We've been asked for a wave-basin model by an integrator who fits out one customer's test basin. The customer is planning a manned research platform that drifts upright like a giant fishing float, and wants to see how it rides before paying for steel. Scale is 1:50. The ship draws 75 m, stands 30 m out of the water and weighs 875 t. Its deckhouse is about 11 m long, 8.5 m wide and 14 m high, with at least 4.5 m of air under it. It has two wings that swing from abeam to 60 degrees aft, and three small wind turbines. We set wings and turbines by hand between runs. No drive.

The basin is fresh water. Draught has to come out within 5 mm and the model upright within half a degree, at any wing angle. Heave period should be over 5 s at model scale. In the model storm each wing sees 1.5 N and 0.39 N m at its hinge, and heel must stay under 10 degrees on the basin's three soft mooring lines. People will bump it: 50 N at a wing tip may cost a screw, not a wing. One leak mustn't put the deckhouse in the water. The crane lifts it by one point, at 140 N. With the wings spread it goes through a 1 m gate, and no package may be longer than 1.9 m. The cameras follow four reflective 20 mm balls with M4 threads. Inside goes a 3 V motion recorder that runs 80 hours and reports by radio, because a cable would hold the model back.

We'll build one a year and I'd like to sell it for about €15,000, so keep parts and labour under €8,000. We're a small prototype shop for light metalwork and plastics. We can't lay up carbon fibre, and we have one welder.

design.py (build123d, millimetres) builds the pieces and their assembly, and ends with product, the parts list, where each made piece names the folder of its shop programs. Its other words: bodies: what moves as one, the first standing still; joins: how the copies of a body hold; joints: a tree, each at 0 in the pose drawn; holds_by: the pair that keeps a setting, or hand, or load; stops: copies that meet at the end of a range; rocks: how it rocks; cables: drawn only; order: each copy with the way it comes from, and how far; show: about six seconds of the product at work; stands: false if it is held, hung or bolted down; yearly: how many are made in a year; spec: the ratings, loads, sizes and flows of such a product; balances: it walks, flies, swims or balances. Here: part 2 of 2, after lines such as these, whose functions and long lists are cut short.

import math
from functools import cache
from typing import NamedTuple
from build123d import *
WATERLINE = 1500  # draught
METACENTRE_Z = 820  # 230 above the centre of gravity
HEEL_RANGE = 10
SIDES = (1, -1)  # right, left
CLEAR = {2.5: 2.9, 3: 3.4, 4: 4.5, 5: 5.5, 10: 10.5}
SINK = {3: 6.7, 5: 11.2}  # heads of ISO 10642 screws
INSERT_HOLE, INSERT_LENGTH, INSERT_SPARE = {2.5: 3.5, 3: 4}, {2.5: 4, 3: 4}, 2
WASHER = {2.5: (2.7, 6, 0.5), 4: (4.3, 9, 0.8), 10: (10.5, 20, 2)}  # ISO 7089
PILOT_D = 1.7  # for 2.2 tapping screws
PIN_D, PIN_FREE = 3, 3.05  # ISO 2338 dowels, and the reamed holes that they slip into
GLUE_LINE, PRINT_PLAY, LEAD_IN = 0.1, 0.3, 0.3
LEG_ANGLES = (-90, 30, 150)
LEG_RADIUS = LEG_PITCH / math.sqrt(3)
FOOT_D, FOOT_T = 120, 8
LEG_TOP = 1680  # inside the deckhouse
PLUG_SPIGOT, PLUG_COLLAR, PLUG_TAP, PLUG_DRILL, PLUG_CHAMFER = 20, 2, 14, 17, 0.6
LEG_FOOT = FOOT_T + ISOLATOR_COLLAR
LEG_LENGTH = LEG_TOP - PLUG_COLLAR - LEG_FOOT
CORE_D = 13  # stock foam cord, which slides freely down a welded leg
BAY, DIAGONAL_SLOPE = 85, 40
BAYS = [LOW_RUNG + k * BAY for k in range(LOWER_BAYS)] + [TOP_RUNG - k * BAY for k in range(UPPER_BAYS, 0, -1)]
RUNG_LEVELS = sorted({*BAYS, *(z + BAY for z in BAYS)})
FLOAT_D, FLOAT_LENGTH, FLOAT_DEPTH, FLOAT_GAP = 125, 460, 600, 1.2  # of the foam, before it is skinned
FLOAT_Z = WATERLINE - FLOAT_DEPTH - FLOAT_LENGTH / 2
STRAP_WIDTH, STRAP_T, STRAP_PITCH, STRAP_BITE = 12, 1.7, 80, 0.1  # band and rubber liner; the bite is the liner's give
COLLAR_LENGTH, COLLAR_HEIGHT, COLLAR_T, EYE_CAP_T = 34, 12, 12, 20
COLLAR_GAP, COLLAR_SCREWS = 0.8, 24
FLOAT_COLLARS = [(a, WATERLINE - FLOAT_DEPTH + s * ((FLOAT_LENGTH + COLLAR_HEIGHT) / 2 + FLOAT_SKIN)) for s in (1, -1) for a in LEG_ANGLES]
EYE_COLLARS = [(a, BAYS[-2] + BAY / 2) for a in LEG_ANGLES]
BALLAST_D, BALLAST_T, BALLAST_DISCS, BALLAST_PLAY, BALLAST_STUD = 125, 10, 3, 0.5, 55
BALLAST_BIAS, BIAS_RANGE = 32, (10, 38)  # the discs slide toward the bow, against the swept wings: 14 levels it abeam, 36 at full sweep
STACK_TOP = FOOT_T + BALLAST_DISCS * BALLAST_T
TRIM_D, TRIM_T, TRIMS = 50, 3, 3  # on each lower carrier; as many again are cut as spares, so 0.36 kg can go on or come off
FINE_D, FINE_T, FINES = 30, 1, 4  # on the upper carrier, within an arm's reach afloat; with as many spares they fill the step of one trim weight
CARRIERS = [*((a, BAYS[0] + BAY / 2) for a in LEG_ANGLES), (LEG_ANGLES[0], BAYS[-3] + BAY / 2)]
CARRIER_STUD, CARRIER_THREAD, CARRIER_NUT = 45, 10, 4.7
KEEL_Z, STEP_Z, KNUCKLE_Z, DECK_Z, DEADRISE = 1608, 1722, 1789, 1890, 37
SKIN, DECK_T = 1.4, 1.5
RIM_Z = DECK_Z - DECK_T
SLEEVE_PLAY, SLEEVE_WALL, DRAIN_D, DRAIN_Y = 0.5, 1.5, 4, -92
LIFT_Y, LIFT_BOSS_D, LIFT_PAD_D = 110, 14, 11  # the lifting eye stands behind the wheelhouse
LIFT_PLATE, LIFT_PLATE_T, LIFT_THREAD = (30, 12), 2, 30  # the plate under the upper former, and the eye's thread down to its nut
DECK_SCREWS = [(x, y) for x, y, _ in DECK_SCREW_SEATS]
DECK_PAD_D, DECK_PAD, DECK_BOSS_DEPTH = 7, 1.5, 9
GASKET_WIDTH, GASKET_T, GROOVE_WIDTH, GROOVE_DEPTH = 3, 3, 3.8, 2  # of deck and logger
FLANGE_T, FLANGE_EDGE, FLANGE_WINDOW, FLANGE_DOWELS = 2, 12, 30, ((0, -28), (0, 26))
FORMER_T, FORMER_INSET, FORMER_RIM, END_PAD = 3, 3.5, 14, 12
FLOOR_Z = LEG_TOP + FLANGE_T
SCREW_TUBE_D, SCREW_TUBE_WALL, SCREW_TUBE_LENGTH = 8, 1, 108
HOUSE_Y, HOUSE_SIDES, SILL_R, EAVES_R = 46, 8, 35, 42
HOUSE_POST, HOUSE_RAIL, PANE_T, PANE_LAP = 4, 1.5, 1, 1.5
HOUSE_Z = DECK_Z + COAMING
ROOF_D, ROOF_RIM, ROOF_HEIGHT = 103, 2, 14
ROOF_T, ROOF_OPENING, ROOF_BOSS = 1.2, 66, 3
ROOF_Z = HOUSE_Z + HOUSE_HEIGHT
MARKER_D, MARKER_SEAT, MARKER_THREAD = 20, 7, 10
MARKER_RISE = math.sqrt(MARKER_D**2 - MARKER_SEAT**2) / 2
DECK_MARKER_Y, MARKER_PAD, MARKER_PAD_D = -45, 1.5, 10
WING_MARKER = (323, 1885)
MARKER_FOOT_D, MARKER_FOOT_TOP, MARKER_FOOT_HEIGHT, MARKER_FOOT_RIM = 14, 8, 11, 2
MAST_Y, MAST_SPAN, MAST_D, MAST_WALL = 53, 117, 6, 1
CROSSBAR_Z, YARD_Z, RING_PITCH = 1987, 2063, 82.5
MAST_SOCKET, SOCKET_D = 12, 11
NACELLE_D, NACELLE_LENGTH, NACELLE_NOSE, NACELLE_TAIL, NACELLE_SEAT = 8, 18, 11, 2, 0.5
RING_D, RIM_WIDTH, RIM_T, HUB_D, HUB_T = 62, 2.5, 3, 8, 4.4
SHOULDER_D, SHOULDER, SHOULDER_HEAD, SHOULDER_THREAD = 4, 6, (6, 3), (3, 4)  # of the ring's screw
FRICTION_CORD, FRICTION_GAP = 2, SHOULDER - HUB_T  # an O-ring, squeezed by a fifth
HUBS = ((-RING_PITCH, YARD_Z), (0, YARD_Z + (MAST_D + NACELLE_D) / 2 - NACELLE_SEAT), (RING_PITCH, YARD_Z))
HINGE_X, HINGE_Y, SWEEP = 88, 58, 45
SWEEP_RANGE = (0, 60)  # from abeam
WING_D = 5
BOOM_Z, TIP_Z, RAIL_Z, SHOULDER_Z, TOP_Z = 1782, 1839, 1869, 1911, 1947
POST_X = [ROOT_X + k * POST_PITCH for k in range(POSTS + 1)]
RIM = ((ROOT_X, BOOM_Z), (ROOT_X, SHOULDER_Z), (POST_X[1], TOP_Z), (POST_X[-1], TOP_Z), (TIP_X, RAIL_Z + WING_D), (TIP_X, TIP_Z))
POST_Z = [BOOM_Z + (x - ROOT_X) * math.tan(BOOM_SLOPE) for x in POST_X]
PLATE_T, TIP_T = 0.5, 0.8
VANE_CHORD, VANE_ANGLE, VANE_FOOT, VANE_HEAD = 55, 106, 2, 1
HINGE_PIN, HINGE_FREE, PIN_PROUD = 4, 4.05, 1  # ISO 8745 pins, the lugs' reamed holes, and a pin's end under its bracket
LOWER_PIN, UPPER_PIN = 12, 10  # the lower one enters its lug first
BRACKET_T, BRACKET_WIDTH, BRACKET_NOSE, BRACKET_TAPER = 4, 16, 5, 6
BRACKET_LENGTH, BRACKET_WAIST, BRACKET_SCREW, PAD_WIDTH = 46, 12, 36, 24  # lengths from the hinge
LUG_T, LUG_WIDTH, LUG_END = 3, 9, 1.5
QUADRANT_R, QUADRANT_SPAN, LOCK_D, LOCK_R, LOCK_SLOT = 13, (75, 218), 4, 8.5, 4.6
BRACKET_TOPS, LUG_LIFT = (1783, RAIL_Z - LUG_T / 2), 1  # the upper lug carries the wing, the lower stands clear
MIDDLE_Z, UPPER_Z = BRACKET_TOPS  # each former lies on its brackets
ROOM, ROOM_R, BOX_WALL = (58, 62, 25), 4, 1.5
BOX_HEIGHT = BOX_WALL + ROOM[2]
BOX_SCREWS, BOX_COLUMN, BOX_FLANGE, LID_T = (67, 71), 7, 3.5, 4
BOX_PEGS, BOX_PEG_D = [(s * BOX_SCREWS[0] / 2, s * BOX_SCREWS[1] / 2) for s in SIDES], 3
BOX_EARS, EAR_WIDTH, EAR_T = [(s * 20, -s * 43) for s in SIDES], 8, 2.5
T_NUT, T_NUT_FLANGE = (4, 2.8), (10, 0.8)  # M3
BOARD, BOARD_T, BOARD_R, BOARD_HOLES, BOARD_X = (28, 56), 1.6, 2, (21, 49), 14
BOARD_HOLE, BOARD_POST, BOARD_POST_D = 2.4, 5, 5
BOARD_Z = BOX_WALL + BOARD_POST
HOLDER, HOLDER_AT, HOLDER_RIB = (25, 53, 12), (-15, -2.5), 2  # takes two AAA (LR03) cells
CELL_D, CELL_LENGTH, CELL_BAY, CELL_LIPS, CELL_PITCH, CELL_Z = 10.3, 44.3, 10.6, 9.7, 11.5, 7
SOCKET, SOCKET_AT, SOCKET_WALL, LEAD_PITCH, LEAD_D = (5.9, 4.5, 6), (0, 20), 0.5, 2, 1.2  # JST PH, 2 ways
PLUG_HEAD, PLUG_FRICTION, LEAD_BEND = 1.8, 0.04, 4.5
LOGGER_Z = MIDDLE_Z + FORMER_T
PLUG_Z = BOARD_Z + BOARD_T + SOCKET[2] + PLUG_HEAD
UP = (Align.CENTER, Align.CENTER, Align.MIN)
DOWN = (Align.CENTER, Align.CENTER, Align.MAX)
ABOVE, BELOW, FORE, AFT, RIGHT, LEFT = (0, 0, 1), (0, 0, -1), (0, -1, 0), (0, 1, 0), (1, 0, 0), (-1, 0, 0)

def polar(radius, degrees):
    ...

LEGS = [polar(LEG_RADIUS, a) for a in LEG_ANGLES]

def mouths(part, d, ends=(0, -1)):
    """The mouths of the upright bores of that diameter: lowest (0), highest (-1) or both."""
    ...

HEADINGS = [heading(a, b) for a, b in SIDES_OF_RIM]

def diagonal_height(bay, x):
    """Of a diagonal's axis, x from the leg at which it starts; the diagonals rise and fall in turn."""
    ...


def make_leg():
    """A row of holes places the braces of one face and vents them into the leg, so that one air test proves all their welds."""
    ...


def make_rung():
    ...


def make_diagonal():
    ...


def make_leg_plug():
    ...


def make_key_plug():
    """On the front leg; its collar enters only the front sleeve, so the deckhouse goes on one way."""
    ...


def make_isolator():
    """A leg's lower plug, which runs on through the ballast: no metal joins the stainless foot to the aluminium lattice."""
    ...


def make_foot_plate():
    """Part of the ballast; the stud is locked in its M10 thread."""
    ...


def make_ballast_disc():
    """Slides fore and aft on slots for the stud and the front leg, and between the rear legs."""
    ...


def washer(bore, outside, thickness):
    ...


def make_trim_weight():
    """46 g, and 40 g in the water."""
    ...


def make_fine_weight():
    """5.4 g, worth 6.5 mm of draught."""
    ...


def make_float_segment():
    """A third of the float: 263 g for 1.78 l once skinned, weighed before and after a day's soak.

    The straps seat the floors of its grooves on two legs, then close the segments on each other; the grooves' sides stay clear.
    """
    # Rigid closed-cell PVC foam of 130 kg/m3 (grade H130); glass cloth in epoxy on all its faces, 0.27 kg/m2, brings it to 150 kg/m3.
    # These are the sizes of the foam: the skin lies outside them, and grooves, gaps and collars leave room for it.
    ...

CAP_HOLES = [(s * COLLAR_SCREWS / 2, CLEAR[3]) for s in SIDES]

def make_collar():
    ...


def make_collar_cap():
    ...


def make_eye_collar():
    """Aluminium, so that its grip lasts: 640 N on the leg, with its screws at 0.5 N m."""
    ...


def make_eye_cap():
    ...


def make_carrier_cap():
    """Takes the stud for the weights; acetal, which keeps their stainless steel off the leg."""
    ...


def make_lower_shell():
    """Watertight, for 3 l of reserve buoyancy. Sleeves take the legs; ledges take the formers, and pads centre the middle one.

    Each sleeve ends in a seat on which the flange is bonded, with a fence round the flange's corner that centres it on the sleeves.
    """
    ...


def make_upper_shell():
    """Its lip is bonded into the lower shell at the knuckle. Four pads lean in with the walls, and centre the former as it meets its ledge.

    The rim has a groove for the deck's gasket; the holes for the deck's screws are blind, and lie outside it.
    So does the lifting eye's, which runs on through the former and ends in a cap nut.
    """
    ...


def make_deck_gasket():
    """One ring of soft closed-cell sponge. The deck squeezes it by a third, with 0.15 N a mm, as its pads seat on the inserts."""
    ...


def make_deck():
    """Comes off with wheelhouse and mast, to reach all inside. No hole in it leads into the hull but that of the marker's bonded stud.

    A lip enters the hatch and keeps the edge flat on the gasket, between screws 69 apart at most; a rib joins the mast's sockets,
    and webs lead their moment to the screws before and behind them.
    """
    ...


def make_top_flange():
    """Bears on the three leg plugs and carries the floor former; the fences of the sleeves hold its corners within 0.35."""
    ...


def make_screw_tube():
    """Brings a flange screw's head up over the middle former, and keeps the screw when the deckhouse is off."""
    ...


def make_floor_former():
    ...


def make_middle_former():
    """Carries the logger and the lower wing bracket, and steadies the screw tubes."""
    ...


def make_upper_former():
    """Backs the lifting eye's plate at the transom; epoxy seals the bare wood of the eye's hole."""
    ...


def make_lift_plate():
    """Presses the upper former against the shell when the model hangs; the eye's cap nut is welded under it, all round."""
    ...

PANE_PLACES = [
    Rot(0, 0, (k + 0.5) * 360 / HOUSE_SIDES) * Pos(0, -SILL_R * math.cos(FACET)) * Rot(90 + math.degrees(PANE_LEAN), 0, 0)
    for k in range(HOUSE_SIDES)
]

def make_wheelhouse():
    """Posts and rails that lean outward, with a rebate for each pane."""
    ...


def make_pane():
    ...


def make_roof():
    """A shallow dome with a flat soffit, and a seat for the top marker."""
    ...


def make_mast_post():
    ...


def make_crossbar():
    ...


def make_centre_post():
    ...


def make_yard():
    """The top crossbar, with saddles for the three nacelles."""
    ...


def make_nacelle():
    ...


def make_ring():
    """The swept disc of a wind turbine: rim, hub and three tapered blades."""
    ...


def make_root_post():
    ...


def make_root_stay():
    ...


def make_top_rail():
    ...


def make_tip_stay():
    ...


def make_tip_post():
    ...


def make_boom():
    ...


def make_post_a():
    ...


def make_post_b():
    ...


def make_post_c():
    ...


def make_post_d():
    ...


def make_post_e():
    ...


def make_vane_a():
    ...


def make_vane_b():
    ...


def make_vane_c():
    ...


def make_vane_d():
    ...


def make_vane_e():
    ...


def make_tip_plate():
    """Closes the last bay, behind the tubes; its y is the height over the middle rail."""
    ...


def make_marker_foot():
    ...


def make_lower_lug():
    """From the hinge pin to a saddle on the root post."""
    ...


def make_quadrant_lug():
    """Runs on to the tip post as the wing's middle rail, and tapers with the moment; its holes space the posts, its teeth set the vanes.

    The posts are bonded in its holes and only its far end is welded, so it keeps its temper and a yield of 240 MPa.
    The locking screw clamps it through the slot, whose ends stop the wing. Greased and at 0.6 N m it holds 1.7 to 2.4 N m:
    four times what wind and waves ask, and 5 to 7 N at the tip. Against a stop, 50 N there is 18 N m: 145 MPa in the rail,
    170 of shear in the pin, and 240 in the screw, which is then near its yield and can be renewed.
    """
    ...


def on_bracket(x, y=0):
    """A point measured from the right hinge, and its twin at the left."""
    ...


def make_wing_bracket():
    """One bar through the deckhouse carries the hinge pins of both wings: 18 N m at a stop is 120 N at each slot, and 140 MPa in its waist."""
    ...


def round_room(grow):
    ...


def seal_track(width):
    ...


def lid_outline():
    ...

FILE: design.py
def make_logger_box():
    """Closed on the bench, with no lead through its walls; two pegs place it on its shelf, and two screws hold its ears."""
    with BuildPart() as part:
        extrude(round_room(BOX_WALL), amount=BOX_HEIGHT)
        with BuildSketch(Plane.XY.offset(BOX_HEIGHT)):
            add(lid_outline())
        extrude(amount=-BOX_FLANGE)
        with GridLocations(*BOX_SCREWS, 2, 2):
            Cylinder(BOX_COLUMN / 2, BOX_HEIGHT - BOX_FLANGE, align=UP)
        with BuildSketch():
            for x, y in BOX_EARS:
                SlotCenterPoint((x, math.copysign(ROOM[1] / 2, y)), (x, y), EAR_WIDTH)
            with Locations(*BOX_EARS):
                Circle(CLEAR[3] / 2, mode=Mode.SUBTRACT)
        extrude(amount=EAR_T)
        with Locations(*BOX_PEGS):
            Cylinder(BOX_PEG_D / 2, FORMER_T, align=DOWN)
        chamfer(mouths(part, BOX_PEG_D, [0]), LEAD_IN)
        for outline, depth in ((round_room(0), ROOM[2]), (seal_track(GROOVE_WIDTH), GROOVE_DEPTH)):
            with BuildSketch(Plane.XY.offset(BOX_HEIGHT)):
                add(outline)
            extrude(amount=-depth, mode=Mode.SUBTRACT)
        with Locations((0, 0, BOX_HEIGHT)), GridLocations(*BOX_SCREWS, 2, 2):
            Hole(INSERT_HOLE[2.5] / 2, INSERT_LENGTH[2.5] + INSERT_SPARE)
        chamfer(mouths(part, INSERT_HOLE[2.5], [-1]), LEAD_IN)
        with Locations((BOARD_X, 0, BOARD_Z)), GridLocations(*BOARD_HOLES, 2, 2):
            Cylinder(BOARD_POST_D / 2, BOARD_POST, align=DOWN)
            Hole(PILOT_D / 2, BOARD_POST + BOX_WALL / 3)
        with Locations((HOLDER_AT[0] + HOLDER[0] / 2 + PRINT_PLAY + BOX_WALL / 2, 0, BOX_WALL)):
            Box(BOX_WALL, ROOM[1], HOLDER_RIB, align=UP)
    return part.part


def make_logger_gasket():
    """Closed-cell sponge, squeezed by a third when the lid seats."""
    with BuildPart() as part:
        extrude(seal_track(GASKET_WIDTH), amount=GASKET_T)
    return part.part


def make_logger_lid():
    """Clear, so that lamp and gasket can be checked on the bench."""
    with BuildPart() as part:
        extrude(lid_outline(), amount=LID_T)
        with GridLocations(*BOX_SCREWS, 2, 2):
            Hole(CLEAR[2.5] / 2)
    return part.part


def make_logger_board():
    with BuildPart() as part:
        with BuildSketch():
            RectangleRounded(*BOARD, BOARD_R)
            with GridLocations(*BOARD_HOLES, 2, 2):
                Circle(BOARD_HOLE / 2, mode=Mode.SUBTRACT)
        extrude(amount=BOARD_T)
    return part.part


# ---------------------------------------------------------------- bought parts


def screw(d, length, head_d, head_height, key, edge=0.2):
    """A socket screw with a cap, button or pan head; edge is the radius of the head's rim."""
    with BuildPart() as part:
        Cylinder(head_d / 2, head_height, align=UP)
        fillet(part.edges().sort_by(Axis.Z)[-1], edge)
        Cylinder(d / 2, length, align=DOWN)
        chamfer(part.edges().sort_by(Axis.Z)[0], d / 8)
        with BuildSketch(Plane.XY.offset(head_height)):
            RegularPolygon(key / 2, 6, major_radius=False)
        extrude(amount=-head_height / 2, mode=Mode.SUBTRACT)
    return part.part


def countersunk_screw(d, length, key):
    head = (SINK[d] - d) / 2
    with BuildPart() as part:
        Cone(d / 2, SINK[d] / 2, head, align=DOWN)
        Cylinder(d / 2, length, align=DOWN)
        chamfer(part.edges().sort_by(Axis.Z)[0], d / 10)
        with BuildSketch():
            RegularPolygon(key / 2, 6, major_radius=False)
        extrude(amount=-0.7 * head, mode=Mode.SUBTRACT)
    return part.part


def nut(d, flats, height, collar=0):
    with BuildPart() as part:
        with BuildSketch():
            RegularPolygon(flats / 2, 6, major_radius=False)
        extrude(amount=height)
        Cylinder(flats / 2 - 0.5, height + collar, align=UP)
        Hole(d / 2)
    return part.part


def knurled_nut(d, hub, rim, height):
    with BuildPart() as part:
        Cylinder(hub / 2, height, align=UP)
        with Locations((0, 0, height)):
            Cylinder(rim[0] / 2, rim[1], align=DOWN)
        Hole(d / 2)
    return part.part


def make_lift_nut(flats=8, hexagon=4, dome=7.5, height=10, thread=7.5):
    """A cap nut, with its mouth up."""
    with BuildPart() as part:
        with BuildSketch():
            RegularPolygon(flats / 2, 6, major_radius=False)
        extrude(amount=-hexagon)
        Cylinder(dome / 2, height, align=DOWN)
        fillet(part.edges().sort_by(Axis.Z)[0], 2)
        Hole(5 / 2, thread)
    return part.part


def make_shelf_nut():
    with BuildPart() as part:
        Cylinder(T_NUT[0] / 2, T_NUT[1], align=UP)
        Cylinder(T_NUT_FLANGE[0] / 2, T_NUT_FLANGE[1], align=DOWN)
        Hole(3 / 2)
    return part.part


def threaded_rod(d, length):
    with BuildPart() as part:
        Cylinder(d / 2, length, align=DOWN)
        chamfer(part.edges().sort_by(Axis.Z)[0], 0.6)
    return part.part


def make_leg_core():
    """Fills a leg between its plugs, so that the keel stays dry if a weld leaks."""
    with BuildPart() as part:
        Cylinder(CORE_D / 2, LEG_LENGTH - 2 * PLUG_SPIGOT, align=UP)
    return part.part


def make_drain_bung(squeeze=0.4, stem=4, head=(7, 1)):
    with BuildPart() as part:
        Cylinder((DRAIN_D + squeeze) / 2, stem, align=UP)
        chamfer(part.edges().sort_by(Axis.Z)[-1], 2 * LEAD_IN)
        Cylinder(head[0] / 2, head[1], align=DOWN)
    return part.part


def make_ring_screw(key=2):
    """Tight on its shoulder, it squeezes the O-ring that holds the ring still."""
    with BuildPart() as part:
        Cylinder(SHOULDER_THREAD[0] / 2, SHOULDER_THREAD[1], align=DOWN)
        Cylinder(SHOULDER_D / 2, SHOULDER, align=UP)
        with Locations((0, 0, SHOULDER)):
            Cylinder(SHOULDER_HEAD[0] / 2, SHOULDER_HEAD[1], align=UP)
        chamfer([part.edges().sort_by(Axis.Z)[end] for end in (0, -1)], LEAD_IN)
        with BuildSketch(Plane.XY.offset(SHOULDER + SHOULDER_HEAD[1])):
            RegularPolygon(key / 2, 6, major_radius=False)
        extrude(amount=-key, mode=Mode.SUBTRACT)
    return part.part


def grooved_pin(length, ridges=0.08):
    with BuildPart() as part:
        add(dowel(HINGE_PIN, length))
        with Locations((0, 0, LEAD_IN)):
            Cylinder((HINGE_PIN + ridges) / 2, length / 2 - 2 * LEAD_IN, align=UP)
    return part.part


def dowel(d, length):
    with BuildPart() as part:
        Cylinder(d / 2, length, align=UP)
        chamfer(part.edges().filter_by(GeomType.CIRCLE), LEAD_IN)
    return part.part


def insert(d):
    with BuildPart() as part:
        Cylinder(INSERT_HOLE[d] / 2, INSERT_LENGTH[d], align=DOWN)
        Hole(d / 2)
    return part.part


def make_friction_ring():
    with BuildPart() as part:
        Torus((SHOULDER_D + FRICTION_CORD) / 2, FRICTION_CORD / 2)
    return part.part


def make_marker():
    with BuildPart() as part:
        with Locations((0, 0, MARKER_RISE)):
            Sphere(MARKER_D / 2)
        split(bisect_by=Plane.XY)
        Cylinder(4 / 2, MARKER_THREAD, align=UP, mode=Mode.SUBTRACT)
    return part.part


def make_eye_bolt(thread=10, collar=(11, 4), eye=12, wire=4):
    with BuildPart() as part:
        Cylinder(5 / 2, thread, align=DOWN)
        Cylinder(collar[0] / 2, collar[1], align=UP)
        with Locations((0, 0, collar[1] + (eye + wire) / 2 - 1)):
            Torus((eye + wire) / 2, wire / 2, rotation=(0, 90, 0))
    return part.part


def make_float_strap(housing=(9, 20, 14), head=(7, 6)):
    radius = FLOAT_D / 2 - STRAP_BITE
    with BuildPart() as part:
        Cylinder(radius + STRAP_T, STRAP_WIDTH)
        with Locations((radius + housing[0] / 2, 0, 0)):
            Box(*housing)
        with BuildSketch(Plane.XZ.offset(housing[1] / 2)):
            with Locations((radius + housing[0] / 2, 0)):
                RegularPolygon(head[0] / 2, 6, major_radius=False)
        extrude(amount=head[1])
        Hole(radius)
    return part.part


def make_cell_holder():
    """Its troughs close over the cells' middles and hold them."""
    with BuildPart() as part:
        Box(*HOLDER, align=UP)
        with BuildSketch(Plane.XZ):
            with Locations(*((s * CELL_PITCH / 2, CELL_Z) for s in SIDES)):
                Circle(CELL_BAY / 2)
                Rectangle(CELL_LIPS, CELL_D, align=(Align.CENTER, Align.MIN))
        extrude(amount=CELL_LENGTH / 2, both=True, mode=Mode.SUBTRACT)
    return part.part


def make_cell(pip=(3.7, 1.2)):
    with BuildPart() as part:
        Cylinder(CELL_D / 2, CELL_LENGTH - pip[1], align=UP)
        chamfer(part.edges().filter_by(GeomType.CIRCLE), 0.4)
        Cylinder(pip[0] / 2, CELL_LENGTH, align=UP)
    return part.part


def plug_nose(tight=0.0):
    """The plug's section, with the rib that keys it."""
    with BuildSketch() as sketch:
        Rectangle(SOCKET[0] - 2 * SOCKET_WALL + tight, SOCKET[1] - 2 * SOCKET_WALL)
        Rectangle(LEAD_PITCH / 2, SOCKET[1] / 2, align=(Align.CENTER, Align.MIN))
    return sketch.sketch


def make_battery_socket():
    with BuildPart() as part:
        Box(*SOCKET, align=UP)
        with BuildSketch(Plane.XY.offset(SOCKET[2])):
            add(plug_nose())
        extrude(amount=2 * SOCKET_WALL - SOCKET[2], mode=Mode.SUBTRACT)
    return part.part


def make_battery_plug():
    with BuildPart() as part:
        Box(SOCKET[0], SOCKET[1], PLUG_HEAD, align=UP)
        extrude(plug_nose(PLUG_FRICTION), amount=2 * SOCKET_WALL - SOCKET[2])
    return part.part


# ---------------------------------------------------------------- places

OVER = Rot(180, 0, 0)
HINGES = [Pos(s * HINGE_X, HINGE_Y) for s in SIDES]
WINGS = [hinge * Rot(0, 0, 90 - s * (90 - SWEEP)) for hinge, s in zip(HINGES, SIDES)]
TURNED = [Location(), OVER]  # flat pieces lie turned over on the left
FACES = [Pos(*leg) * Rot(0, 0, a + 150) for leg, a in zip(LEGS, LEG_ANGLES)]
NOSES = [Pos(x, MAST_Y - NACELLE_NOSE, z) * Rot(90, 0, 0) for x, z in HUBS]
LOGGER = Pos(0, 0, LOGGER_Z)
BOX_CORNERS = [LOGGER * place for place in GridLocations(*BOX_SCREWS, 2, 2)]
ON_BOARD = LOGGER * Pos(BOARD_X, 0, BOARD_Z + BOARD_T)
IN_HOLDER = LOGGER * Pos(*HOLDER_AT, BOX_WALL)
TIP_PLATES = [wing * Pos(0, s * (WING_D + TIP_T) / 2, RAIL_Z) * Rot(90, 0, 0) for wing, s in zip(WINGS, SIDES)]
MARKER_FEET = [
    wing * Pos(WING_MARKER[0], s * WING_D / 2, WING_MARKER[1]) * Rot(s * 90, 0, 0) for wing, s in zip(WINGS, SIDES)
]
MARKER_SEATS = [Pos(0, DECK_MARKER_Y, DECK_Z + MARKER_PAD), Pos(0, HOUSE_Y, ROOF_Z + ROOF_HEIGHT)]


def on_leg(angle, z, outward=True):
    """A collar half on the leg at that angle."""
    return Rot(0, 0, angle + 90) * Pos(0, -LEG_RADIUS, z) * Rot(90 if outward else -90, 0, 0)


def collar_screws(collars, thickness):
    return [on_leg(a, z) * Pos(x, 0, COLLAR_GAP / 2 + thickness) for a, z in collars for x, _ in CAP_HOLES]


def diagonal_place(face, bay):
    return face * Pos(0, 0, diagonal_height(bay, 0)) * TURNED[bay % 2] * Rot(0, -DIAGONAL_SLOPE, 0)


def on_caps(collars, height=0):
    """On the outer faces of eye caps or carrier caps."""
    return [on_leg(a, z) * Pos(0, 0, COLLAR_GAP / 2 + EYE_CAP_T + height) for a, z in collars]


def in_wings(x, z, angle=0):
    return [wing * Pos(x, 0, z) * Rot(0, -angle, 0) for wing in WINGS]


def spars(side, piece):
    return [place * Rot(90, 0, 0) * piece for place in in_wings(*RIM[side], HEADINGS[side])]


def posts(post, piece):
    return [place * piece for place in in_wings(POST_X[post], POST_Z[post], 90)]


def vanes(post, piece):
    places = zip(in_wings(POST_X[post], RAIL_Z), SIDES)
    return [place * Rot(0, 0, s * VANE_ANGLE) * Pos(0, -s * (WING_D + PLATE_T) / 2) * Rot(90, 0, 0) * piece for place, s in places]


def lugs(z, piece):
    return [wing * Pos(0, 0, z + LUG_T / 2) * turn * piece for wing, turn in zip(WINGS, TURNED)]


def inboard(distance, z):
    """A point near each end of a wing bracket."""
    return [Pos(x, HINGE_Y, z) for x, _ in on_bracket(-distance)]


if __name__ == "__main__":
    leg, rung, diagonal, leg_plug = make_leg(), make_rung(), make_diagonal(), make_leg_plug()
    leg_core, isolator, screw_tube, carrier_cap = make_leg_core(), make_isolator(), make_screw_tube(), make_carrier_cap()
    carrier_stud, carrier_nut, trim_nut = threaded_rod(5, CARRIER_STUD), nut(5, 8, CARRIER_NUT), knurled_nut(5, 10, (20, 5), 11.5)
    ballast_disc, trim_weight, fine_weight = make_ballast_disc(), make_trim_weight(), make_fine_weight()
    float_segment, float_strap, eye_bolt = make_float_segment(), make_float_strap(), make_eye_bolt()
    collar, collar_cap, eye_collar, eye_cap = make_collar(), make_collar_cap(), make_eye_collar(), make_eye_cap()
    pane, marker, marker_foot, cell = make_pane(), make_marker(), make_marker_foot(), make_cell()
    mast_post, nacelle, ring, ring_screw = make_mast_post(), make_nacelle(), make_ring(), make_ring_screw()
    tip_plate, wing_bracket, shelf_nut = make_tip_plate(), make_wing_bracket(), make_shelf_nut()
    foot_screw, deck_screw = countersunk_screw(5, 20, 3), countersunk_screw(3, 8, 2)
    collar_screw, eye_screw, flange_screw = screw(3, 20, 5.5, 3, 2.5), screw(3, 30, 5.5, 3, 2.5), screw(5, 120, 8.5, 5, 4)
    small_screw, box_screw, lock_screw = screw(2.5, 8, 4.7, 1.4, 1.5, 1.1), screw(3, 6, 5.7, 1.65, 2, 1.3), screw(LOCK_D, 8, 7.6, 2.2, 2.5, 1.8)
    marker_stud, wing_stud = screw(4, 12, 7.6, 2.2, 2.5, 1.8), screw(4, 20, 7.6, 2.2, 2.5, 1.8)
    board_screw, friction_ring = screw(2.2, 6.5, 4.2, 1.8, 1.5, 0.8), make_friction_ring()
    lock_washer, bracket_washer = washer(*WASHER[LOCK_D]), washer(*WASHER[2.5])
    flange_dowel, upper_pin, lower_pin = dowel(PIN_D, 6), grooved_pin(UPPER_PIN), grooved_pin(LOWER_PIN)
    deck_insert, lid_insert = insert(3), insert(2.5)
    bracket_seats = [seat for z in BRACKET_TOPS for seat in inboard(BRACKET_SCREW, z + FORMER_T)]
    lock_seats = inboard(LOCK_R, BRACKET_TOPS[1] + LUG_T)
    low_seats, high_seat = on_caps(CARRIERS[:-1], CARRIER_NUT), on_caps(CARRIERS[-1:], CARRIER_NUT)[0]

    assembly = Compound(children=[
        *[face * Pos(0, 0, LEG_FOOT) * leg for face in FACES],  # Leg
        *[face * Pos(0, 0, z) * rung for face in FACES for z in RUNG_LEVELS],  # Rung
        *[diagonal_place(face, bay) * diagonal for face in FACES for bay in range(len(BAYS))],  # Diagonal
        *[Pos(x, y, LEG_FOOT + PLUG_SPIGOT) * leg_core for x, y in LEGS],  # Leg core
        *[Pos(x, y, FOOT_T) * OVER * isolator for x, y in LEGS],  # Isolator
        Pos(*LEGS[0], LEG_TOP) * make_key_plug(),  # Key plug-1
        *[Pos(x, y, LEG_TOP) * leg_plug for x, y in LEGS[1:]],  # Leg plug
        Location() * make_foot_plate(),  # Foot plate-1
        *[Pos(x, y) * OVER * foot_screw for x, y in LEGS],  # Foot screw
        OVER * threaded_rod(10, BALLAST_STUD),  # Ballast stud-1
        *[Pos(0, -BALLAST_BIAS, FOOT_T + k * BALLAST_T) * ballast_disc for k in range(BALLAST_DISCS)],  # Ballast disc
        Pos(0, 0, STACK_TOP) * washer(*WASHER[10]),  # Ballast washer-1
        Pos(0, 0, STACK_TOP + WASHER[10][2]) * nut(10, 16, 8.4, 3),  # Ballast nut-1
        *[Pos(0, 0, FLOAT_Z) * Rot(0, 0, a + 60) * float_segment for a in LEG_ANGLES],  # Float segment
        *[Pos(0, 0, WATERLINE - FLOAT_DEPTH + k * STRAP_PITCH) * Rot(0, 0, 90) * float_strap for k in (1, 0, -1)],  # Float strap
        *[on_leg(a, z, outward=False) * collar for a, z in FLOAT_COLLARS + CARRIERS],  # Collar
        *[on_leg(a, z) * collar_cap for a, z in FLOAT_COLLARS],  # Collar cap
        *[place * collar_screw for place in collar_screws(FLOAT_COLLARS, COLLAR_T)],  # Collar screw
        *[on_leg(a, z, outward=False) * eye_collar for a, z in EYE_COLLARS],  # Eye collar
        *[on_leg(a, z) * eye_cap for a, z in EYE_COLLARS],  # Eye cap
        *[place * eye_screw for place in collar_screws(EYE_COLLARS, EYE_CAP_T)],  # Eye screw
        *[place * eye_bolt for place in on_caps(EYE_COLLARS)],  # Eye bolt
        *[on_leg(a, z) * carrier_cap for a, z in CARRIERS],  # Carrier cap
        *[place * eye_screw for place in collar_screws(CARRIERS, EYE_CAP_T)],  # Carrier screw
        *[place * OVER * carrier_stud for place in on_caps(CARRIERS, -CARRIER_THREAD)],  # Carrier stud
        *[place * carrier_nut for place in on_caps(CARRIERS)],  # Carrier nut
        *[seat * Pos(0, 0, k * TRIM_T) * trim_weight for seat in low_seats for k in range(TRIMS)],  # Trim weight
        *[high_seat * Pos(0, 0, k * FINE_T) * fine_weight for k in range(FINES)],  # Fine weight
        *[seat * Pos(0, 0, TRIMS * TRIM_T) * trim_nut for seat in low_seats],  # Trim nut
        high_seat * Pos(0, 0, FINES * FINE_T) * trim_nut,  # Trim nut-4

        Location() * make_lower_shell(),  # Lower shell-1
        Pos(0, DRAIN_Y, KEEL_Z) * make_drain_bung(),  # Drain bung-1
        Location() * make_upper_shell(),  # Upper shell-1
        Pos(0, 0, RIM_Z - GROOVE_DEPTH) * make_deck_gasket(),  # Deck gasket-1
        Location() * make_deck(),  # Deck-1
        *[Pos(x, y, RIM_Z - DECK_PAD) * deck_insert for x, y in DECK_SCREWS],  # Deck insert
        *[Pos(x, y, DECK_Z) * deck_screw for x, y in DECK_SCREWS],  # Deck screw
        Pos(0, LIFT_Y, UPPER_Z) * make_lift_plate(),  # Lift plate-1
        Pos(0, LIFT_Y, UPPER_Z - LIFT_PLATE_T) * make_lift_nut(),  # Lift nut-1
        Pos(0, LIFT_Y, DECK_Z) * Rot(0, 0, 90) * make_eye_bolt(LIFT_THREAD),  # Lift eye-1
        Pos(0, 0, LEG_TOP) * make_top_flange(),  # Top flange-1
        *[Pos(x, y, LEG_TOP) * flange_dowel for x, y in FLANGE_DOWELS],  # Flange dowel
        *[Pos(x, y, FLOOR_Z) * screw_tube for x, y in LEGS],  # Screw tube
        *[Pos(x, y, FLOOR_Z + SCREW_TUBE_LENGTH) * flange_screw for x, y in LEGS],  # Flange screw
        Pos(0, 0, FLOOR_Z) * make_floor_former(),  # Floor former-1
        Pos(0, 0, MIDDLE_Z) * make_middle_former(),  # Middle former-1
        Pos(0, 0, UPPER_Z) * make_upper_former(),  # Upper former-1
        *[Pos(0, HINGE_Y, z - BRACKET_T / 2) * wing_bracket for z in BRACKET_TOPS],  # Wing bracket
        *[place * bracket_washer for place in bracket_seats],  # Bracket washer
        *[place * Pos(0, 0, WASHER[2.5][2]) * small_screw for place in bracket_seats],  # Bracket screw
        *[hinge * Pos(0, 0, BRACKET_TOPS[0] - BRACKET_T - PIN_PROUD) * lower_pin for hinge in HINGES],  # Lower hinge pin
        *[hinge * Pos(0, 0, BRACKET_TOPS[1] - BRACKET_T - PIN_PROUD) * upper_pin for hinge in HINGES],  # Upper hinge pin
        *[place * lock_washer for place in lock_seats],  # Lock washer
        *[place * Pos(0, 0, WASHER[LOCK_D][2]) * lock_screw for place in lock_seats],  # Lock screw

        Pos(0, HOUSE_Y, HOUSE_Z) * make_wheelhouse(),  # Wheelhouse-1
        *[Pos(0, HOUSE_Y, HOUSE_Z) * place * Pos(0, 0, -PANE_T) * pane for place in PANE_PLACES],  # Pane
        Pos(0, HOUSE_Y, ROOF_Z) * make_roof(),  # Roof-1
        *[place * Pos(0, 0, MARKER_FOOT_HEIGHT) * marker for place in MARKER_FEET],  # Marker
        *[place * marker for place in MARKER_SEATS],  # Marker
        *[place * Pos(0, 0, -t) * OVER * marker_stud for place, t in zip(MARKER_SEATS, (MARKER_PAD + DECK_T, ROOF_BOSS))],  # Marker stud

        *[Pos(s * MAST_SPAN / 2, MAST_Y, DECK_Z - MAST_SOCKET) * Rot(0, -90, 0) * mast_post for s in SIDES],  # Mast post
        Pos(-MAST_SPAN / 2, MAST_Y, CROSSBAR_Z) * make_crossbar(),  # Crossbar-1
        Pos(0, MAST_Y, CROSSBAR_Z) * Rot(0, -90, 0) * make_centre_post(),  # Centre post-1
        Pos(-RING_PITCH, MAST_Y, YARD_Z) * Rot(90, 0, 0) * make_yard(),  # Yard-1
        *[nose * nacelle for nose in NOSES],  # Nacelle
        *[nose * Pos(0, 0, FRICTION_GAP / 2) * friction_ring for nose in NOSES],  # Friction ring
        *[nose * Pos(0, 0, FRICTION_GAP + HUB_T / 2) * Rot(0, 0, turn) * ring for nose, turn in zip(NOSES, (180, 0, 180))],  # Ring
        *[nose * ring_screw for nose in NOSES],  # Ring screw

        *spars(0, make_root_post()),  # Root post
        *spars(1, make_root_stay()),  # Root stay
        *spars(2, make_top_rail()),  # Top rail
        *spars(3, make_tip_stay()),  # Tip stay
        *spars(4, make_tip_post()),  # Tip post
        *spars(5, make_boom()),  # Boom
        *posts(1, make_post_a()),  # Post A
        *posts(2, make_post_b()),  # Post B
        *posts(3, make_post_c()),  # Post C
        *posts(4, make_post_d()),  # Post D
        *posts(5, make_post_e()),  # Post E
        *lugs(BRACKET_TOPS[0] + LUG_LIFT, make_lower_lug()),  # Lower lug
        *lugs(BRACKET_TOPS[1], make_quadrant_lug()),  # Quadrant lug
        *vanes(1, make_vane_a()),  # Vane A
        *vanes(2, make_vane_b()),  # Vane B
        *vanes(3, make_vane_c()),  # Vane C
        *vanes(4, make_vane_d()),  # Vane D
        *vanes(5, make_vane_e()),  # Vane E
        *[place * tip_plate for place in TIP_PLATES],  # Tip plate
        *[place * marker_foot for place in MARKER_FEET],  # Marker foot
        *[place * Pos(0, 0, -TIP_T) * OVER * wing_stud for place in MARKER_FEET],  # Wing marker stud

        LOGGER * make_logger_box(),  # Logger box-1
        *[place * Pos(0, 0, BOX_HEIGHT) * lid_insert for place in BOX_CORNERS],  # Lid insert
        ON_BOARD * Pos(0, 0, -BOARD_T) * make_logger_board(),  # Logger board-1
        *[ON_BOARD * place * board_screw for place in GridLocations(*BOARD_HOLES, 2, 2)],  # Board screw
        ON_BOARD * Pos(*SOCKET_AT) * make_battery_socket(),  # Battery socket-1
        ON_BOARD * Pos(*SOCKET_AT, SOCKET[2]) * make_battery_plug(),  # Battery plug-1
        IN_HOLDER * make_cell_holder(),  # Cell holder-1
        *[IN_HOLDER * Pos(s * CELL_PITCH / 2, -s * CELL_LENGTH / 2, CELL_Z) * Rot(-s * 90, 0, 0) * cell for s in SIDES],  # Cell
        LOGGER * Pos(0, 0, BOX_HEIGHT - GROOVE_DEPTH) * make_logger_gasket(),  # Logger gasket-1
        LOGGER * Pos(0, 0, BOX_HEIGHT) * make_logger_lid(),  # Logger lid-1
        *[place * Pos(0, 0, BOX_HEIGHT + LID_T) * small_screw for place in BOX_CORNERS],  # Lid screw
        *[Pos(x, y, MIDDLE_Z) * shelf_nut for x, y in BOX_EARS],  # Shelf nut
        *[LOGGER * Pos(x, y, EAR_T) * box_screw for x, y in BOX_EARS],  # Box screw
    ])


# ---------------------------------------------------------------- product

YELLOW, BLACK, ANODISED = "#f7e017 paint", "#0e0e10 paint", "#141416 anodised"
TUBE, SHEET, STAINLESS = "aluminium 6061-T6", "aluminium 5052-H32", "stainless steel 316"
BLACK_STAINLESS = "blackened stainless steel"
LETTERS = "ABCDE"
WING_TUBES = ["Root post", "Root stay", "Top rail", "Tip stay", "Tip post", "Boom"]
WING_POST_NAMES, VANE_NAMES = [f"Post {c}" for c in LETTERS], [f"Vane {c}" for c in LETTERS]


def made(material, finish, *names):
    return {n: {"folder": n.lower().replace(" ", "_"), "material": material, "finish": finish} for n in names}


def standard(size, *names, finish="stainless steel"):
    return {n: {"bought": size, "finish": finish} for n in names}


def tapped(d, pitch, start, end, male=False):
    return {"male": male, "d": d, "pitch": pitch, "from": list(start), "to": list(end)}

def copies(name, *numbers):
    return [f"{name}-{n}" for n in numbers]


def run(name, count, first=1):
    return copies(name, *range(first, first + count))


def put(names, way=(0, 0, 1), travel=30, **more):
    return {"put": [names] if isinstance(names, str) else names, "from": list(way), "travel": travel, **more}


def led(names, *path):
    return {"put": [names] if isinstance(names, str) else names, "path": [list(move) for move in path]}


def level(degrees, length=1):
    return (*polar(length, degrees), 0)


pieces = {
    **made(TUBE, BLACK, "Leg", "Rung", "Diagonal", "Mast post", "Crossbar", "Centre post", "Yard", "Nacelle"),
    **made(TUBE, BLACK, *WING_TUBES, *WING_POST_NAMES, "Lower lug", "Quadrant lug"),
    **made(TUBE, ANODISED, "Leg plug", "Key plug", "Top flange", "Wing bracket", "Eye collar", "Eye cap"),
    **made(TUBE, "aluminium", "Screw tube"),
    **made(SHEET, BLACK, *VANE_NAMES, "Tip plate"),
    **made(STAINLESS, "stainless steel", "Foot plate", "Ballast disc", "Trim weight", "Fine weight", "Lift plate"),
    **made("acetal (POM)", "black plastic", "Collar", "Collar cap", "Carrier cap"),
    **made("PVC", "dark grey plastic", "Isolator"),
    **made("acetal (POM)", "dark grey plastic", "Marker foot"),
    **made("foam", BLACK, "Float segment"),  # rigid PVC foam H130 under glass and epoxy, 150 kg/m3 in all
    **made("PA12", YELLOW, "Lower shell", "Upper shell", "Deck", "Roof"),
    **made("PA12", "#ece9c8 paint", "Wheelhouse"),
    **made("PA12", BLACK, "Ring"),
    **made("PA12", "grey paint", "Logger box"),
    **made("plywood", "plywood", "Floor former", "Middle former", "Upper former"),
    **made("acrylic", "#7396ee plastic", "Pane"),
    **made("acrylic", "clear", "Logger lid"),
    **made("foam", "black rubber", "Logger gasket", "Deck gasket"),  # EPDM sponge
    **made("FR4", "green plastic", "Logger board"),
    **standard("ISO10642 M5x20", "Foot screw"),
    **standard(f"ROD M10x{BALLAST_STUD}", "Ballast stud"),
    **standard("ISO7089 M10", "Ballast washer"),
    **standard("ISO7040 M10", "Ballast nut"),
    **standard(f"ROD M5x{CARRIER_STUD}", "Carrier stud"),
    **standard("ISO4032 M5", "Carrier nut"),
    **standard("DIN466 M5", "Trim nut"),
    **standard("ISO4762 M3x20", "Collar screw"),
    **standard("ISO4762 M3x30", "Eye screw", "Carrier screw"),
    **standard("ISO4762 M5x120", "Flange screw"),
    **standard("ISO10642 M3x8", "Deck screw", finish=YELLOW),
    **standard("ISO7380 M2.5x8", "Bracket screw", "Lid screw"),
    **standard("ISO7089 M2.5", "Bracket washer"),
    **standard("ISO7380 M3x6", "Box screw"),
    **standard("ISO7380 M4x8", "Lock screw", finish=BLACK_STAINLESS),
    **standard("ISO7089 M4", "Lock washer", finish=BLACK_STAINLESS),
    **standard("ISO7380 M4x12", "Marker stud"),
    **standard("ISO7380 M4x20", "Wing marker stud"),
    **standard("TAPPING 2.2x6.5", "Board screw"),
    **standard("ISO2338 3x6", "Flange dowel"),
    **standard("ORING 4x2", "Friction ring", finish="black rubber"),
    **standard("INSERT M3x4", "Deck insert", finish="brass"),
    **standard("INSERT M2.5x4", "Lid insert", finish="brass"),
    "Upper hinge pin": {"bought": "half-length grooved pin ISO 8745 4 x 10, stainless", "finish": "stainless steel", "material": STAINLESS, "grams": 1.0},
    "Lower hinge pin": {"bought": "half-length grooved pin ISO 8745 4 x 12, stainless", "finish": "stainless steel", "material": STAINLESS, "grams": 1.2},
    "Ring screw": {"bought": "shoulder screw 4 x 6, M3, stainless", "finish": BLACK_STAINLESS, "material": STAINLESS, "grams": 1.4,
                   "threads": [tapped(SHOULDER_THREAD[0], 0.5, (0, 0, 0), (0, 0, -SHOULDER_THREAD[1]), male=True)]},
    "Shelf nut": {"bought": "pronged T-nut M3 for 3 mm plywood, stainless", "finish": "stainless steel", "material": STAINLESS, "grams": 0.6,
                  "threads": [tapped(3, 0.5, (0, 0, T_NUT[1]), (0, 0, -T_NUT_FLANGE[1]))]},
    "Leg core": {"bought": f"closed-cell PE foam cord {CORE_D} mm, 35 kg/m3", "finish": "grey plastic", "material": "foam", "grams": 7.4},
    "Cell": {"bought": "CELL AAA"},
    "Drain bung": {"bought": "flanged rubber bung for a 4 mm hole", "finish": "yellow rubber", "material": "silicone", "grams": 0.1},
    "Marker": {"bought": "reflective motion-capture marker ball 20 mm, M4", "finish": "white plastic", "material": "ABS", "grams": 4,
               "threads": [tapped(4, 0.7, (0, 0, 0), (0, 0, MARKER_THREAD))]},
    "Eye bolt": {"bought": "eye bolt M5x10, stainless A4", "finish": "stainless steel", "material": STAINLESS, "grams": 9,
                 "threads": [tapped(5, 0.8, (0, 0, 0), (0, 0, -10), male=True)]},
    "Lift eye": {"bought": f"eye bolt M5x{LIFT_THREAD}, stainless A4", "finish": "stainless steel", "material": STAINLESS, "grams": 12,
                 "threads": [tapped(5, 0.8, (0, 0, 0), (0, 0, -LIFT_THREAD), male=True)]},
    "Lift nut": {"bought": "cap nut DIN 1587 M5, stainless A4", "finish": "stainless steel", "material": STAINLESS, "grams": 2.4,
                 "threads": [tapped(5, 0.8, (0, 0, 0), (0, 0, -7.5))]},
    "Float strap": {"bought": "rubber-lined worm-drive hose clip 110-130 x 12, stainless W5", "finish": "stainless steel", "material": STAINLESS, "grams": 46},
    "Cell holder": {"bought": "battery holder 2 x AAA with leads, 3 V", "finish": "black plastic", "material": "ABS", "grams": 6},
    "Battery socket": {"bought": "JST B2B-PH-K socket, 2 A", "finish": "white plastic", "material": "PA6", "grams": 0.2},
    "Battery plug": {"bought": "JST PHR-2 plug, 2 A", "finish": "white plastic", "material": "PA6", "grams": 0.1},
}


def braces(face):
    return run("Rung", len(RUNG_LEVELS), face * len(RUNG_LEVELS) + 1) + run("Diagonal", len(BAYS), face * len(BAYS) + 1)


def wing_copies(n):
    single = [*WING_TUBES, *WING_POST_NAMES, *VANE_NAMES, "Tip plate", "Lower lug", "Quadrant lug"]
    return [f"{name}-{n}" for name in (*single, "Marker", "Marker foot", "Wing marker stud")]


def wing_joins(n):
    """The frame is TIG welded in a reversible jig. Once it is cold, epoxy is run into the middle rail's holes; vanes and tip plate are bonded too."""
    welds = [*zip(WING_TUBES, WING_TUBES[1:] + WING_TUBES[:1]), ("Post A", "Root stay"), ("Post E", "Tip stay")]
    welds += [(post, rail) for post in WING_POST_NAMES for rail in ("Boom", "Top rail")]
    welds += [("Lower lug", "Root post"), ("Tip post", "Quadrant lug")]
    bonds = [(post, "Quadrant lug") for post in ("Root post", *WING_POST_NAMES)]
    bonds += [*zip(VANE_NAMES, WING_POST_NAMES), *((vane, "Quadrant lug") for vane in VANE_NAMES)]
    bonds += [("Tip plate", piece) for piece in ("Tip stay", "Tip post", "Boom", "Quadrant lug")]
    return [[f"{a}-{n}", f"{b}-{n}", how] for pairs, how in ((welds, "weld"), (bonds, "glue")) for a, b in pairs]


def wing_steps(n):
    def way(degrees, length=1):
        return level(90 - SIDES[n - 1] * (90 - SWEEP - degrees), length)

    def square_to(slope):
        outboard, up = polar(1, slope + 90)
        return (*way(0, outboard)[:2], up)

    def one(*names):
        return [f"{name}-{n}" for name in names]

    return [
        put(one("Quadrant lug")),
        put(one("Root post", *WING_POST_NAMES), travel=100),
        put(one("Boom"), BELOW),
        put(one("Tip post"), way(0)),
        put(one("Top rail")),
        put(one("Root stay"), square_to(HEADINGS[1])),
        put(one("Tip stay"), square_to(HEADINGS[3])),
        put(one("Lower lug"), way(180)),
        put(one(*VANE_NAMES), way(VANE_ANGLE)),
        put(one("Tip plate"), way(90)),
        put(one("Wing marker stud"), way(90), 25),
        put(one("Marker foot"), way(-90)),
        put(one("Marker"), way(-90)),
    ]


def float_collar_steps(numbers):
    """The collar comes through the lattice; cap and screws come from outside."""
    steps = []
    for n in numbers:
        angle = FLOAT_COLLARS[n - 1][0]
        steps += [put(f"Collar-{n}", level(angle + 180), 100), put(f"Collar cap-{n}", level(angle))]
        steps += [put(run("Collar screw", 2, 2 * n - 1), level(angle))]
    return steps


def swung_collar_steps(collar, kind, n, angle, z):
    """Between braces, a collar is swung round its leg."""
    out, swing = level(angle), {"at": [*polar(LEG_RADIUS, angle), z], "axis": [0, 0, 1], "angle": 180}
    return [put(collar, out, turn=swing), put(f"{kind} cap-{n}", out), put(run(f"{kind} screw", 2, 2 * n - 1), out, 35)]


def eye_steps(n, angle, z):
    return [*swung_collar_steps(f"Eye collar-{n}", "Eye", n, angle, z), put(f"Eye bolt-{n}", level(angle))]


def carrier_steps(n, angle, z):
    weights = run("Fine weight", FINES) if n == len(CARRIERS) else run("Trim weight", TRIMS, (n - 1) * TRIMS + 1)
    stack = [f"Carrier stud-{n}", f"Carrier nut-{n}", *weights, f"Trim nut-{n}"]
    clamp = swung_collar_steps(f"Collar-{len(FLOAT_COLLARS) + n}", "Carrier", n, angle, z)
    return [*clamp, *(put(copy, level(angle), CARRIER_STUD) for copy in stack)]


def bracket_steps(n):
    """The bracket slides through both slots of its shell, and is screwed to the former that the shell's pads have centred."""
    first = 2 * n - 1
    return [
        put(f"Wing bracket-{n}", RIGHT, 2 * HINGE_X + 20),
        put(run("Bracket washer", 2, first)),
        put(run("Bracket screw", 2, first)),
    ]


TOP_PLUGS = ["Key plug-1", *run("Leg plug", 2)]
CLAMPS = [
    *zip(FLOAT_COLLARS + CARRIERS, run("Collar", len(FLOAT_COLLARS + CARRIERS)), run("Collar cap", len(FLOAT_COLLARS)) + run("Carrier cap", len(CARRIERS))),
    *zip(EYE_COLLARS, run("Eye collar", 3), run("Eye cap", 3)),
]

# Screws that go into aluminium take a medium thread-locker, the ballast stud a strong one; the ballast nut has a nylon ring.
joins = [
    *([brace, f"Leg-{(face + k) % 3 + 1}", "weld"] for face in range(3) for brace in braces(face) for k in (0, 1)),
    *([post, bar, "weld"] for post in (*run("Mast post", 2), "Centre post-1") for bar in ("Crossbar-1", "Yard-1")),
    *([nacelle, "Yard-1", "weld"] for nacelle in run("Nacelle", 3)),
    *wing_joins(1),
    *wing_joins(2),
    # Epoxy
    *([copy, f"Leg-{k % 3 + 1}", "glue"] for k, copy in enumerate(run("Isolator", 3) + TOP_PLUGS)),
    *(["Top flange-1", piece, "glue"] for piece in ("Floor former-1", "Lower shell-1")),
    *([tube, former, "glue"] for tube in run("Screw tube", 3) for former in ("Floor former-1", "Middle former-1")),
    # The brackets are bonded to their formers and in the shells' slots, which seals these.
    *([bracket, former, "glue"] for bracket, former in zip(run("Wing bracket", 2), ("Middle former-1", "Upper former-1"))),
    *([bracket, shell, "glue"] for bracket, shell in zip(run("Wing bracket", 2), ("Lower shell-1", "Upper shell-1"))),
    *([piece, "Lower shell-1", "glue"] for piece in ("Floor former-1", "Middle former-1", "Upper shell-1")),
    ["Upper former-1", "Upper shell-1", "glue"],
    ["Lift nut-1", "Lift plate-1", "weld"],
    ["Lift plate-1", "Upper former-1", "glue"],
    *([stud, piece, "glue"] for stud, piece in zip(run("Marker stud", 2), ("Deck-1", "Roof-1"))),  # which seals their holes
    *([piece, "Deck-1", "glue"] for piece in ("Wheelhouse-1", *run("Mast post", 2))),
    *([piece, "Wheelhouse-1", "glue"] for piece in ("Roof-1", *run("Pane", HOUSE_SIDES))),
    *([pin, "Top flange-1", "glue"] for pin in run("Flange dowel", 2)),
    ["Cell holder-1", "Logger box-1", "glue"],
    # Grooved pins and T-nuts are driven in
    *([pin, f"Wing bracket-{n}", "press"] for n, name in enumerate(("Lower hinge pin", "Upper hinge pin"), 1) for pin in run(name, 2)),
    *([copy, "Middle former-1", "press"] for copy in run("Shelf nut", 2)),
    *([copy, "Upper shell-1", "press"] for copy in run("Deck insert", len(DECK_SCREWS))),
    *([copy, "Logger box-1", "press"] for copy in run("Lid insert", 4)),
    ["Drain bung-1", "Lower shell-1", "press"],
    # Clamps and clips
    *([half, f"Leg-{LEG_ANGLES.index(a) + 1}", "clamp"] for (a, _), *halves in CLAMPS for half in halves),
    *([strap, segment, "clamp"] for strap in run("Float strap", 3) for segment in run("Float segment", 3)),
    ["Battery socket-1", "Logger board-1", "solder"],
    # The cells sit between the holder's springs and lips, and the plug has a friction lock; both come out by hand
    *([cell, "Cell holder-1", "snap"] for cell in run("Cell", 2)),
    ["Battery plug-1", "Battery socket-1", "press"],
]

# The welded lattice is straightened, and each leg is tested under water with air at 0.5 bar before its core goes in.
order = [
    put("Leg-1"),
    put(braces(0), level(60)),
    put("Leg-2", level(60)),
    put(braces(1), level(180)),
    put(braces(2), level(120)),
    put("Leg-3", level(150)),
    put(run("Leg core", 3), travel=LEG_LENGTH),
    put(run("Isolator", 3), BELOW),
    put(TOP_PLUGS),
    *float_collar_steps((1, 2, 3)),
    *(put(f"Float segment-{k + 1}", level(a + 60), 70) for k, a in enumerate(LEG_ANGLES)),
    put(run("Float strap", 3), BELOW, FLOAT_Z + FLOAT_LENGTH),
    *float_collar_steps((4, 5, 6)),
    *(step for n, place in enumerate(EYE_COLLARS, 1) for step in eye_steps(n, *place)),
    *(put(disc, BELOW, 60) for disc in reversed(run("Ballast disc", BALLAST_DISCS))),
    {"group": "foot", "steps": [put("Foot plate-1"), put("Ballast stud-1")]},
    put("@foot", BELOW, 60),
    put(run("Foot screw", 3), BELOW),
    *(led(copy, (0, 0, 30), (0, FOOT_D, 0)) for copy in ("Ballast washer-1", "Ballast nut-1")),
    *(step for n, place in enumerate(CARRIERS, 1) for step in carrier_steps(n, *place)),
    {"group": "floor", "steps": [put("Top flange-1"), put(run("Flange dowel", 2)), put("Floor former-1")]},
    {"group": "shelf", "steps": [put("Middle former-1"), put(run("Shelf nut", 2), BELOW)]},
    {"group": "lift seat", "steps": [put("Lift plate-1"), put("Lift nut-1", BELOW)]},
    {"group": "upper deckhouse", "steps": [
        put("Upper shell-1"),
        put(run("Deck insert", len(DECK_SCREWS))),
        put("Upper former-1", BELOW, 100),
        put("@lift seat", BELOW, 100),
    ]},
    {"group": "deckhouse", "steps": [
        put("Lower shell-1"),
        led("@floor", (0, 0, 70), (0, 30, 0), (0, 0, 60)),
        put("@shelf"),
        put(run("Screw tube", 3), travel=130),
        *bracket_steps(1),
        put("@upper deckhouse", travel=50),
        *bracket_steps(2),
        # Two 4 mm rods through the pin holes keep both brackets in line until the epoxy has set; then the pins are pressed in.
        put(run("Lower hinge pin", 2) + run("Upper hinge pin", 2), BELOW, 15),
        put("Drain bung-1", BELOW),
    ]},
    put("@deckhouse", travel=80),
    put(run("Flange screw", 3), travel=230),
    {"group": "board", "steps": [put("Logger board-1"), put("Battery socket-1")]},
    {"group": "logger", "steps": [
        put("Logger box-1"),
        put(run("Lid insert", 4)),
        put("@board"),
        put(run("Board screw", 4)),
        put("Cell holder-1"),
        put(run("Cell", 2)),
        put("Battery plug-1"),
        put("Logger gasket-1"),
        put("Logger lid-1"),
        put(run("Lid screw", 4)),
    ]},
    put("@logger", travel=110),
    put(run("Box screw", 2), travel=110),
    {"group": "mast", "steps": [
        put("Mast post-1"),
        put("Crossbar-1", LEFT),
        put("Mast post-2", LEFT),
        put("Centre post-1"),
        put("Yard-1"),
        put("Nacelle-1", LEFT),
        put("Nacelle-2"),
        put("Nacelle-3", RIGHT),
        *(put(run(name, 3), FORE) for name in ("Friction ring", "Ring", "Ring screw")),
    ]},
    {"group": "roof", "steps": [put("Roof-1"), put("Marker stud-2", BELOW), put("Marker-4")]},
    {"group": "deck", "steps": [
        put("Deck-1"),
        put("Marker stud-1", BELOW),
        put("Marker-3"),
        put("Wheelhouse-1"),
        *(put(f"Pane-{k + 1}", level((k + 0.5) * 360 / HOUSE_SIDES - 90), 10) for k in range(HOUSE_SIDES)),
        put("@roof"),
        put("@mast"),
    ]},
    put("Deck gasket-1"),
    put("@deck"),
    put(run("Deck screw", len(DECK_SCREWS))),
    put("Lift eye-1", travel=40),
    {"group": "right wing", "steps": wing_steps(1)},
    {"group": "left wing", "steps": wing_steps(2)},
    led("@right wing", (0, 0, 8), (60, 0, 0)),
    led("@left wing", (0, 0, 8), (-60, 0, 0)),
    *({"group": f"lock {n}", "steps": [put(f"Lock screw-{n}"), put(f"Lock washer-{n}", BELOW, 10)]} for n in (1, 2)),
    put("@lock 1"),
    put("@lock 2"),
]

WING_NAMES, RING_NAMES = ("right wing", "left wing"), ("left ring", "middle ring", "right ring")
WING_RANGE = [angle - SWEEP for angle in SWEEP_RANGE]


def lead(colour, *route):
    """A wire, measured from the logger's box: each point with the way that the wire runs there."""
    through = [["hull", [x, y, z + LOGGER_Z], list(way)] for (x, y, z), way in route]
    return {"d": LEAD_D, "finish": f"{colour} plastic", "through": through}


def at_holder(side, way):
    return ((HOLDER_AT[0] + side * CELL_PITCH / 2, HOLDER_AT[1] + HOLDER[1] / 2, BOX_WALL + CELL_Z), way)


def from_plug(side, way):
    x, y = BOARD_X + side * LEAD_PITCH / 2, SOCKET_AT[1]
    return [((x, y, PLUG_Z), ABOVE), ((x + way[0] * LEAD_BEND, y + way[1] * LEAD_BEND, PLUG_Z + LEAD_BEND), way)]


product = {
    "name": "Polar Pod wave-basin model",
    "yearly": 1,
    "pieces": pieces,
    "bodies": {
        "hull": ["Leg-1"],
        **{name: wing_copies(n) for n, name in enumerate(WING_NAMES, 1)},
        **{name: [f"Ring-{n}"] for n, name in enumerate(RING_NAMES, 1)},
    },
    "joins": joins,
    # No axis has a motor: waves move the hull, and wings and rings are set by hand.
    "joints": [
        *({"name": name, "type": "hinge", "on": "hull", "moves": name, "at": [s * HINGE_X, HINGE_Y, RAIL_Z], "axis": [0, 0, s],
           "range": WING_RANGE, "holds_by": [f"Lock washer-{n}", f"Quadrant lug-{n}"]}
          for n, (name, s) in enumerate(zip(WING_NAMES, SIDES), 1)),
        *({"name": name, "type": "hinge", "on": "hull", "moves": name, "at": [x, MAST_Y - NACELLE_NOSE, z], "axis": [0, 1, 0],
           "holds_by": [f"Friction ring-{n}", f"Ring-{n}"]}
          for n, (name, (x, z)) in enumerate(zip(RING_NAMES, HUBS), 1)),
    ],
    "stops": [{"joint": name, "at": end, "between": [f"Quadrant lug-{n}", f"Lock screw-{n}"]}
              for n, name in enumerate(WING_NAMES, 1) for end in WING_RANGE],
    # One rail: 3 V, 11 mA from two alkaline AAA cells, which the holder bridges at its fore end. Its leads end in its keyed plug:
    # red from the right cell's plus pole on J1.1, black from the left cell's minus pole on J1.2.
    # Through the resettable fuse F1, the switch SW1 and the diode D2 the rail feeds the radio module U1, the motion sensor U2, the flash
    # memory U3 and the lamp D1. Samples, state and clock go by radio, so the deck stays on through a test series; between runs it
    # sleeps on 20 uA. There is no motor, brake or encoder, and no cable leaves the box; the stop button belongs to the wave maker.
    "cables": [
        lead("red", *from_plug(-1, LEFT), ((0, 20, 20), LEFT), ((-8.5, 28.5, 13), BELOW), at_holder(1, FORE)),
        lead("black", *from_plug(1, FORE), ((10, 10, 20), LEFT), ((-9, 10, 20), LEFT), ((-20, 22, 19), AFT),
             ((-20.5, 28.5, 13), BELOW), at_holder(-1, FORE)),
    ],
    "order": order,
    # It floats on soft mooring lines and rights itself; out of the water it hangs by its eye or lies on trestles
    "stands": False,
    "balances": True,
    "rocks": {"axis": list(level(65)), "centre": [0, 0, METACENTRE_Z], "range": [-HEEL_RANGE, HEEL_RANGE]},
    "show": [
        {"move": {"rock": 5}, "seconds": 0.8},
        {"move": {"rock": -5}, "seconds": 1.5},
        {"move": {"rock": 0}, "seconds": 0.8},
        {"move": {**{name: WING_RANGE[0] for name in WING_NAMES}, **{name: 180 for name in RING_NAMES}}, "seconds": 1.2},
        {"move": {**{name: WING_RANGE[1] for name in WING_NAMES}, **{name: 360 for name in RING_NAMES}}, "seconds": 1.3},
        {"move": {name: 0 for name in WING_NAMES}, "seconds": 0.5},
    ],
    "spec": {
        "grams": 7000,  # an estimate, 875 t at 1:50; it displaces 7.0 l at the waterline
        "size": [None, None, 2100],
        "volts": 3,
        "run_hours": 80,
        # A 50 m/s storm is 7 m/s at this scale: 1.5 N on a wing, and with heel and waves 0.39 N m at its hinge.
        # The lifting eye takes twice the weight.
        "loads": [
            *({"on": f"Post C-{n}", "newtons": 1.5, "way": list(AFT)} for n in (1, 2)),
            *({"joint": name, "newton_metres": 0.39} for name in WING_NAMES),
            {"on": "Lift eye-1", "newtons": 140, "way": [0, 0, 1]},
        ],
    },
}
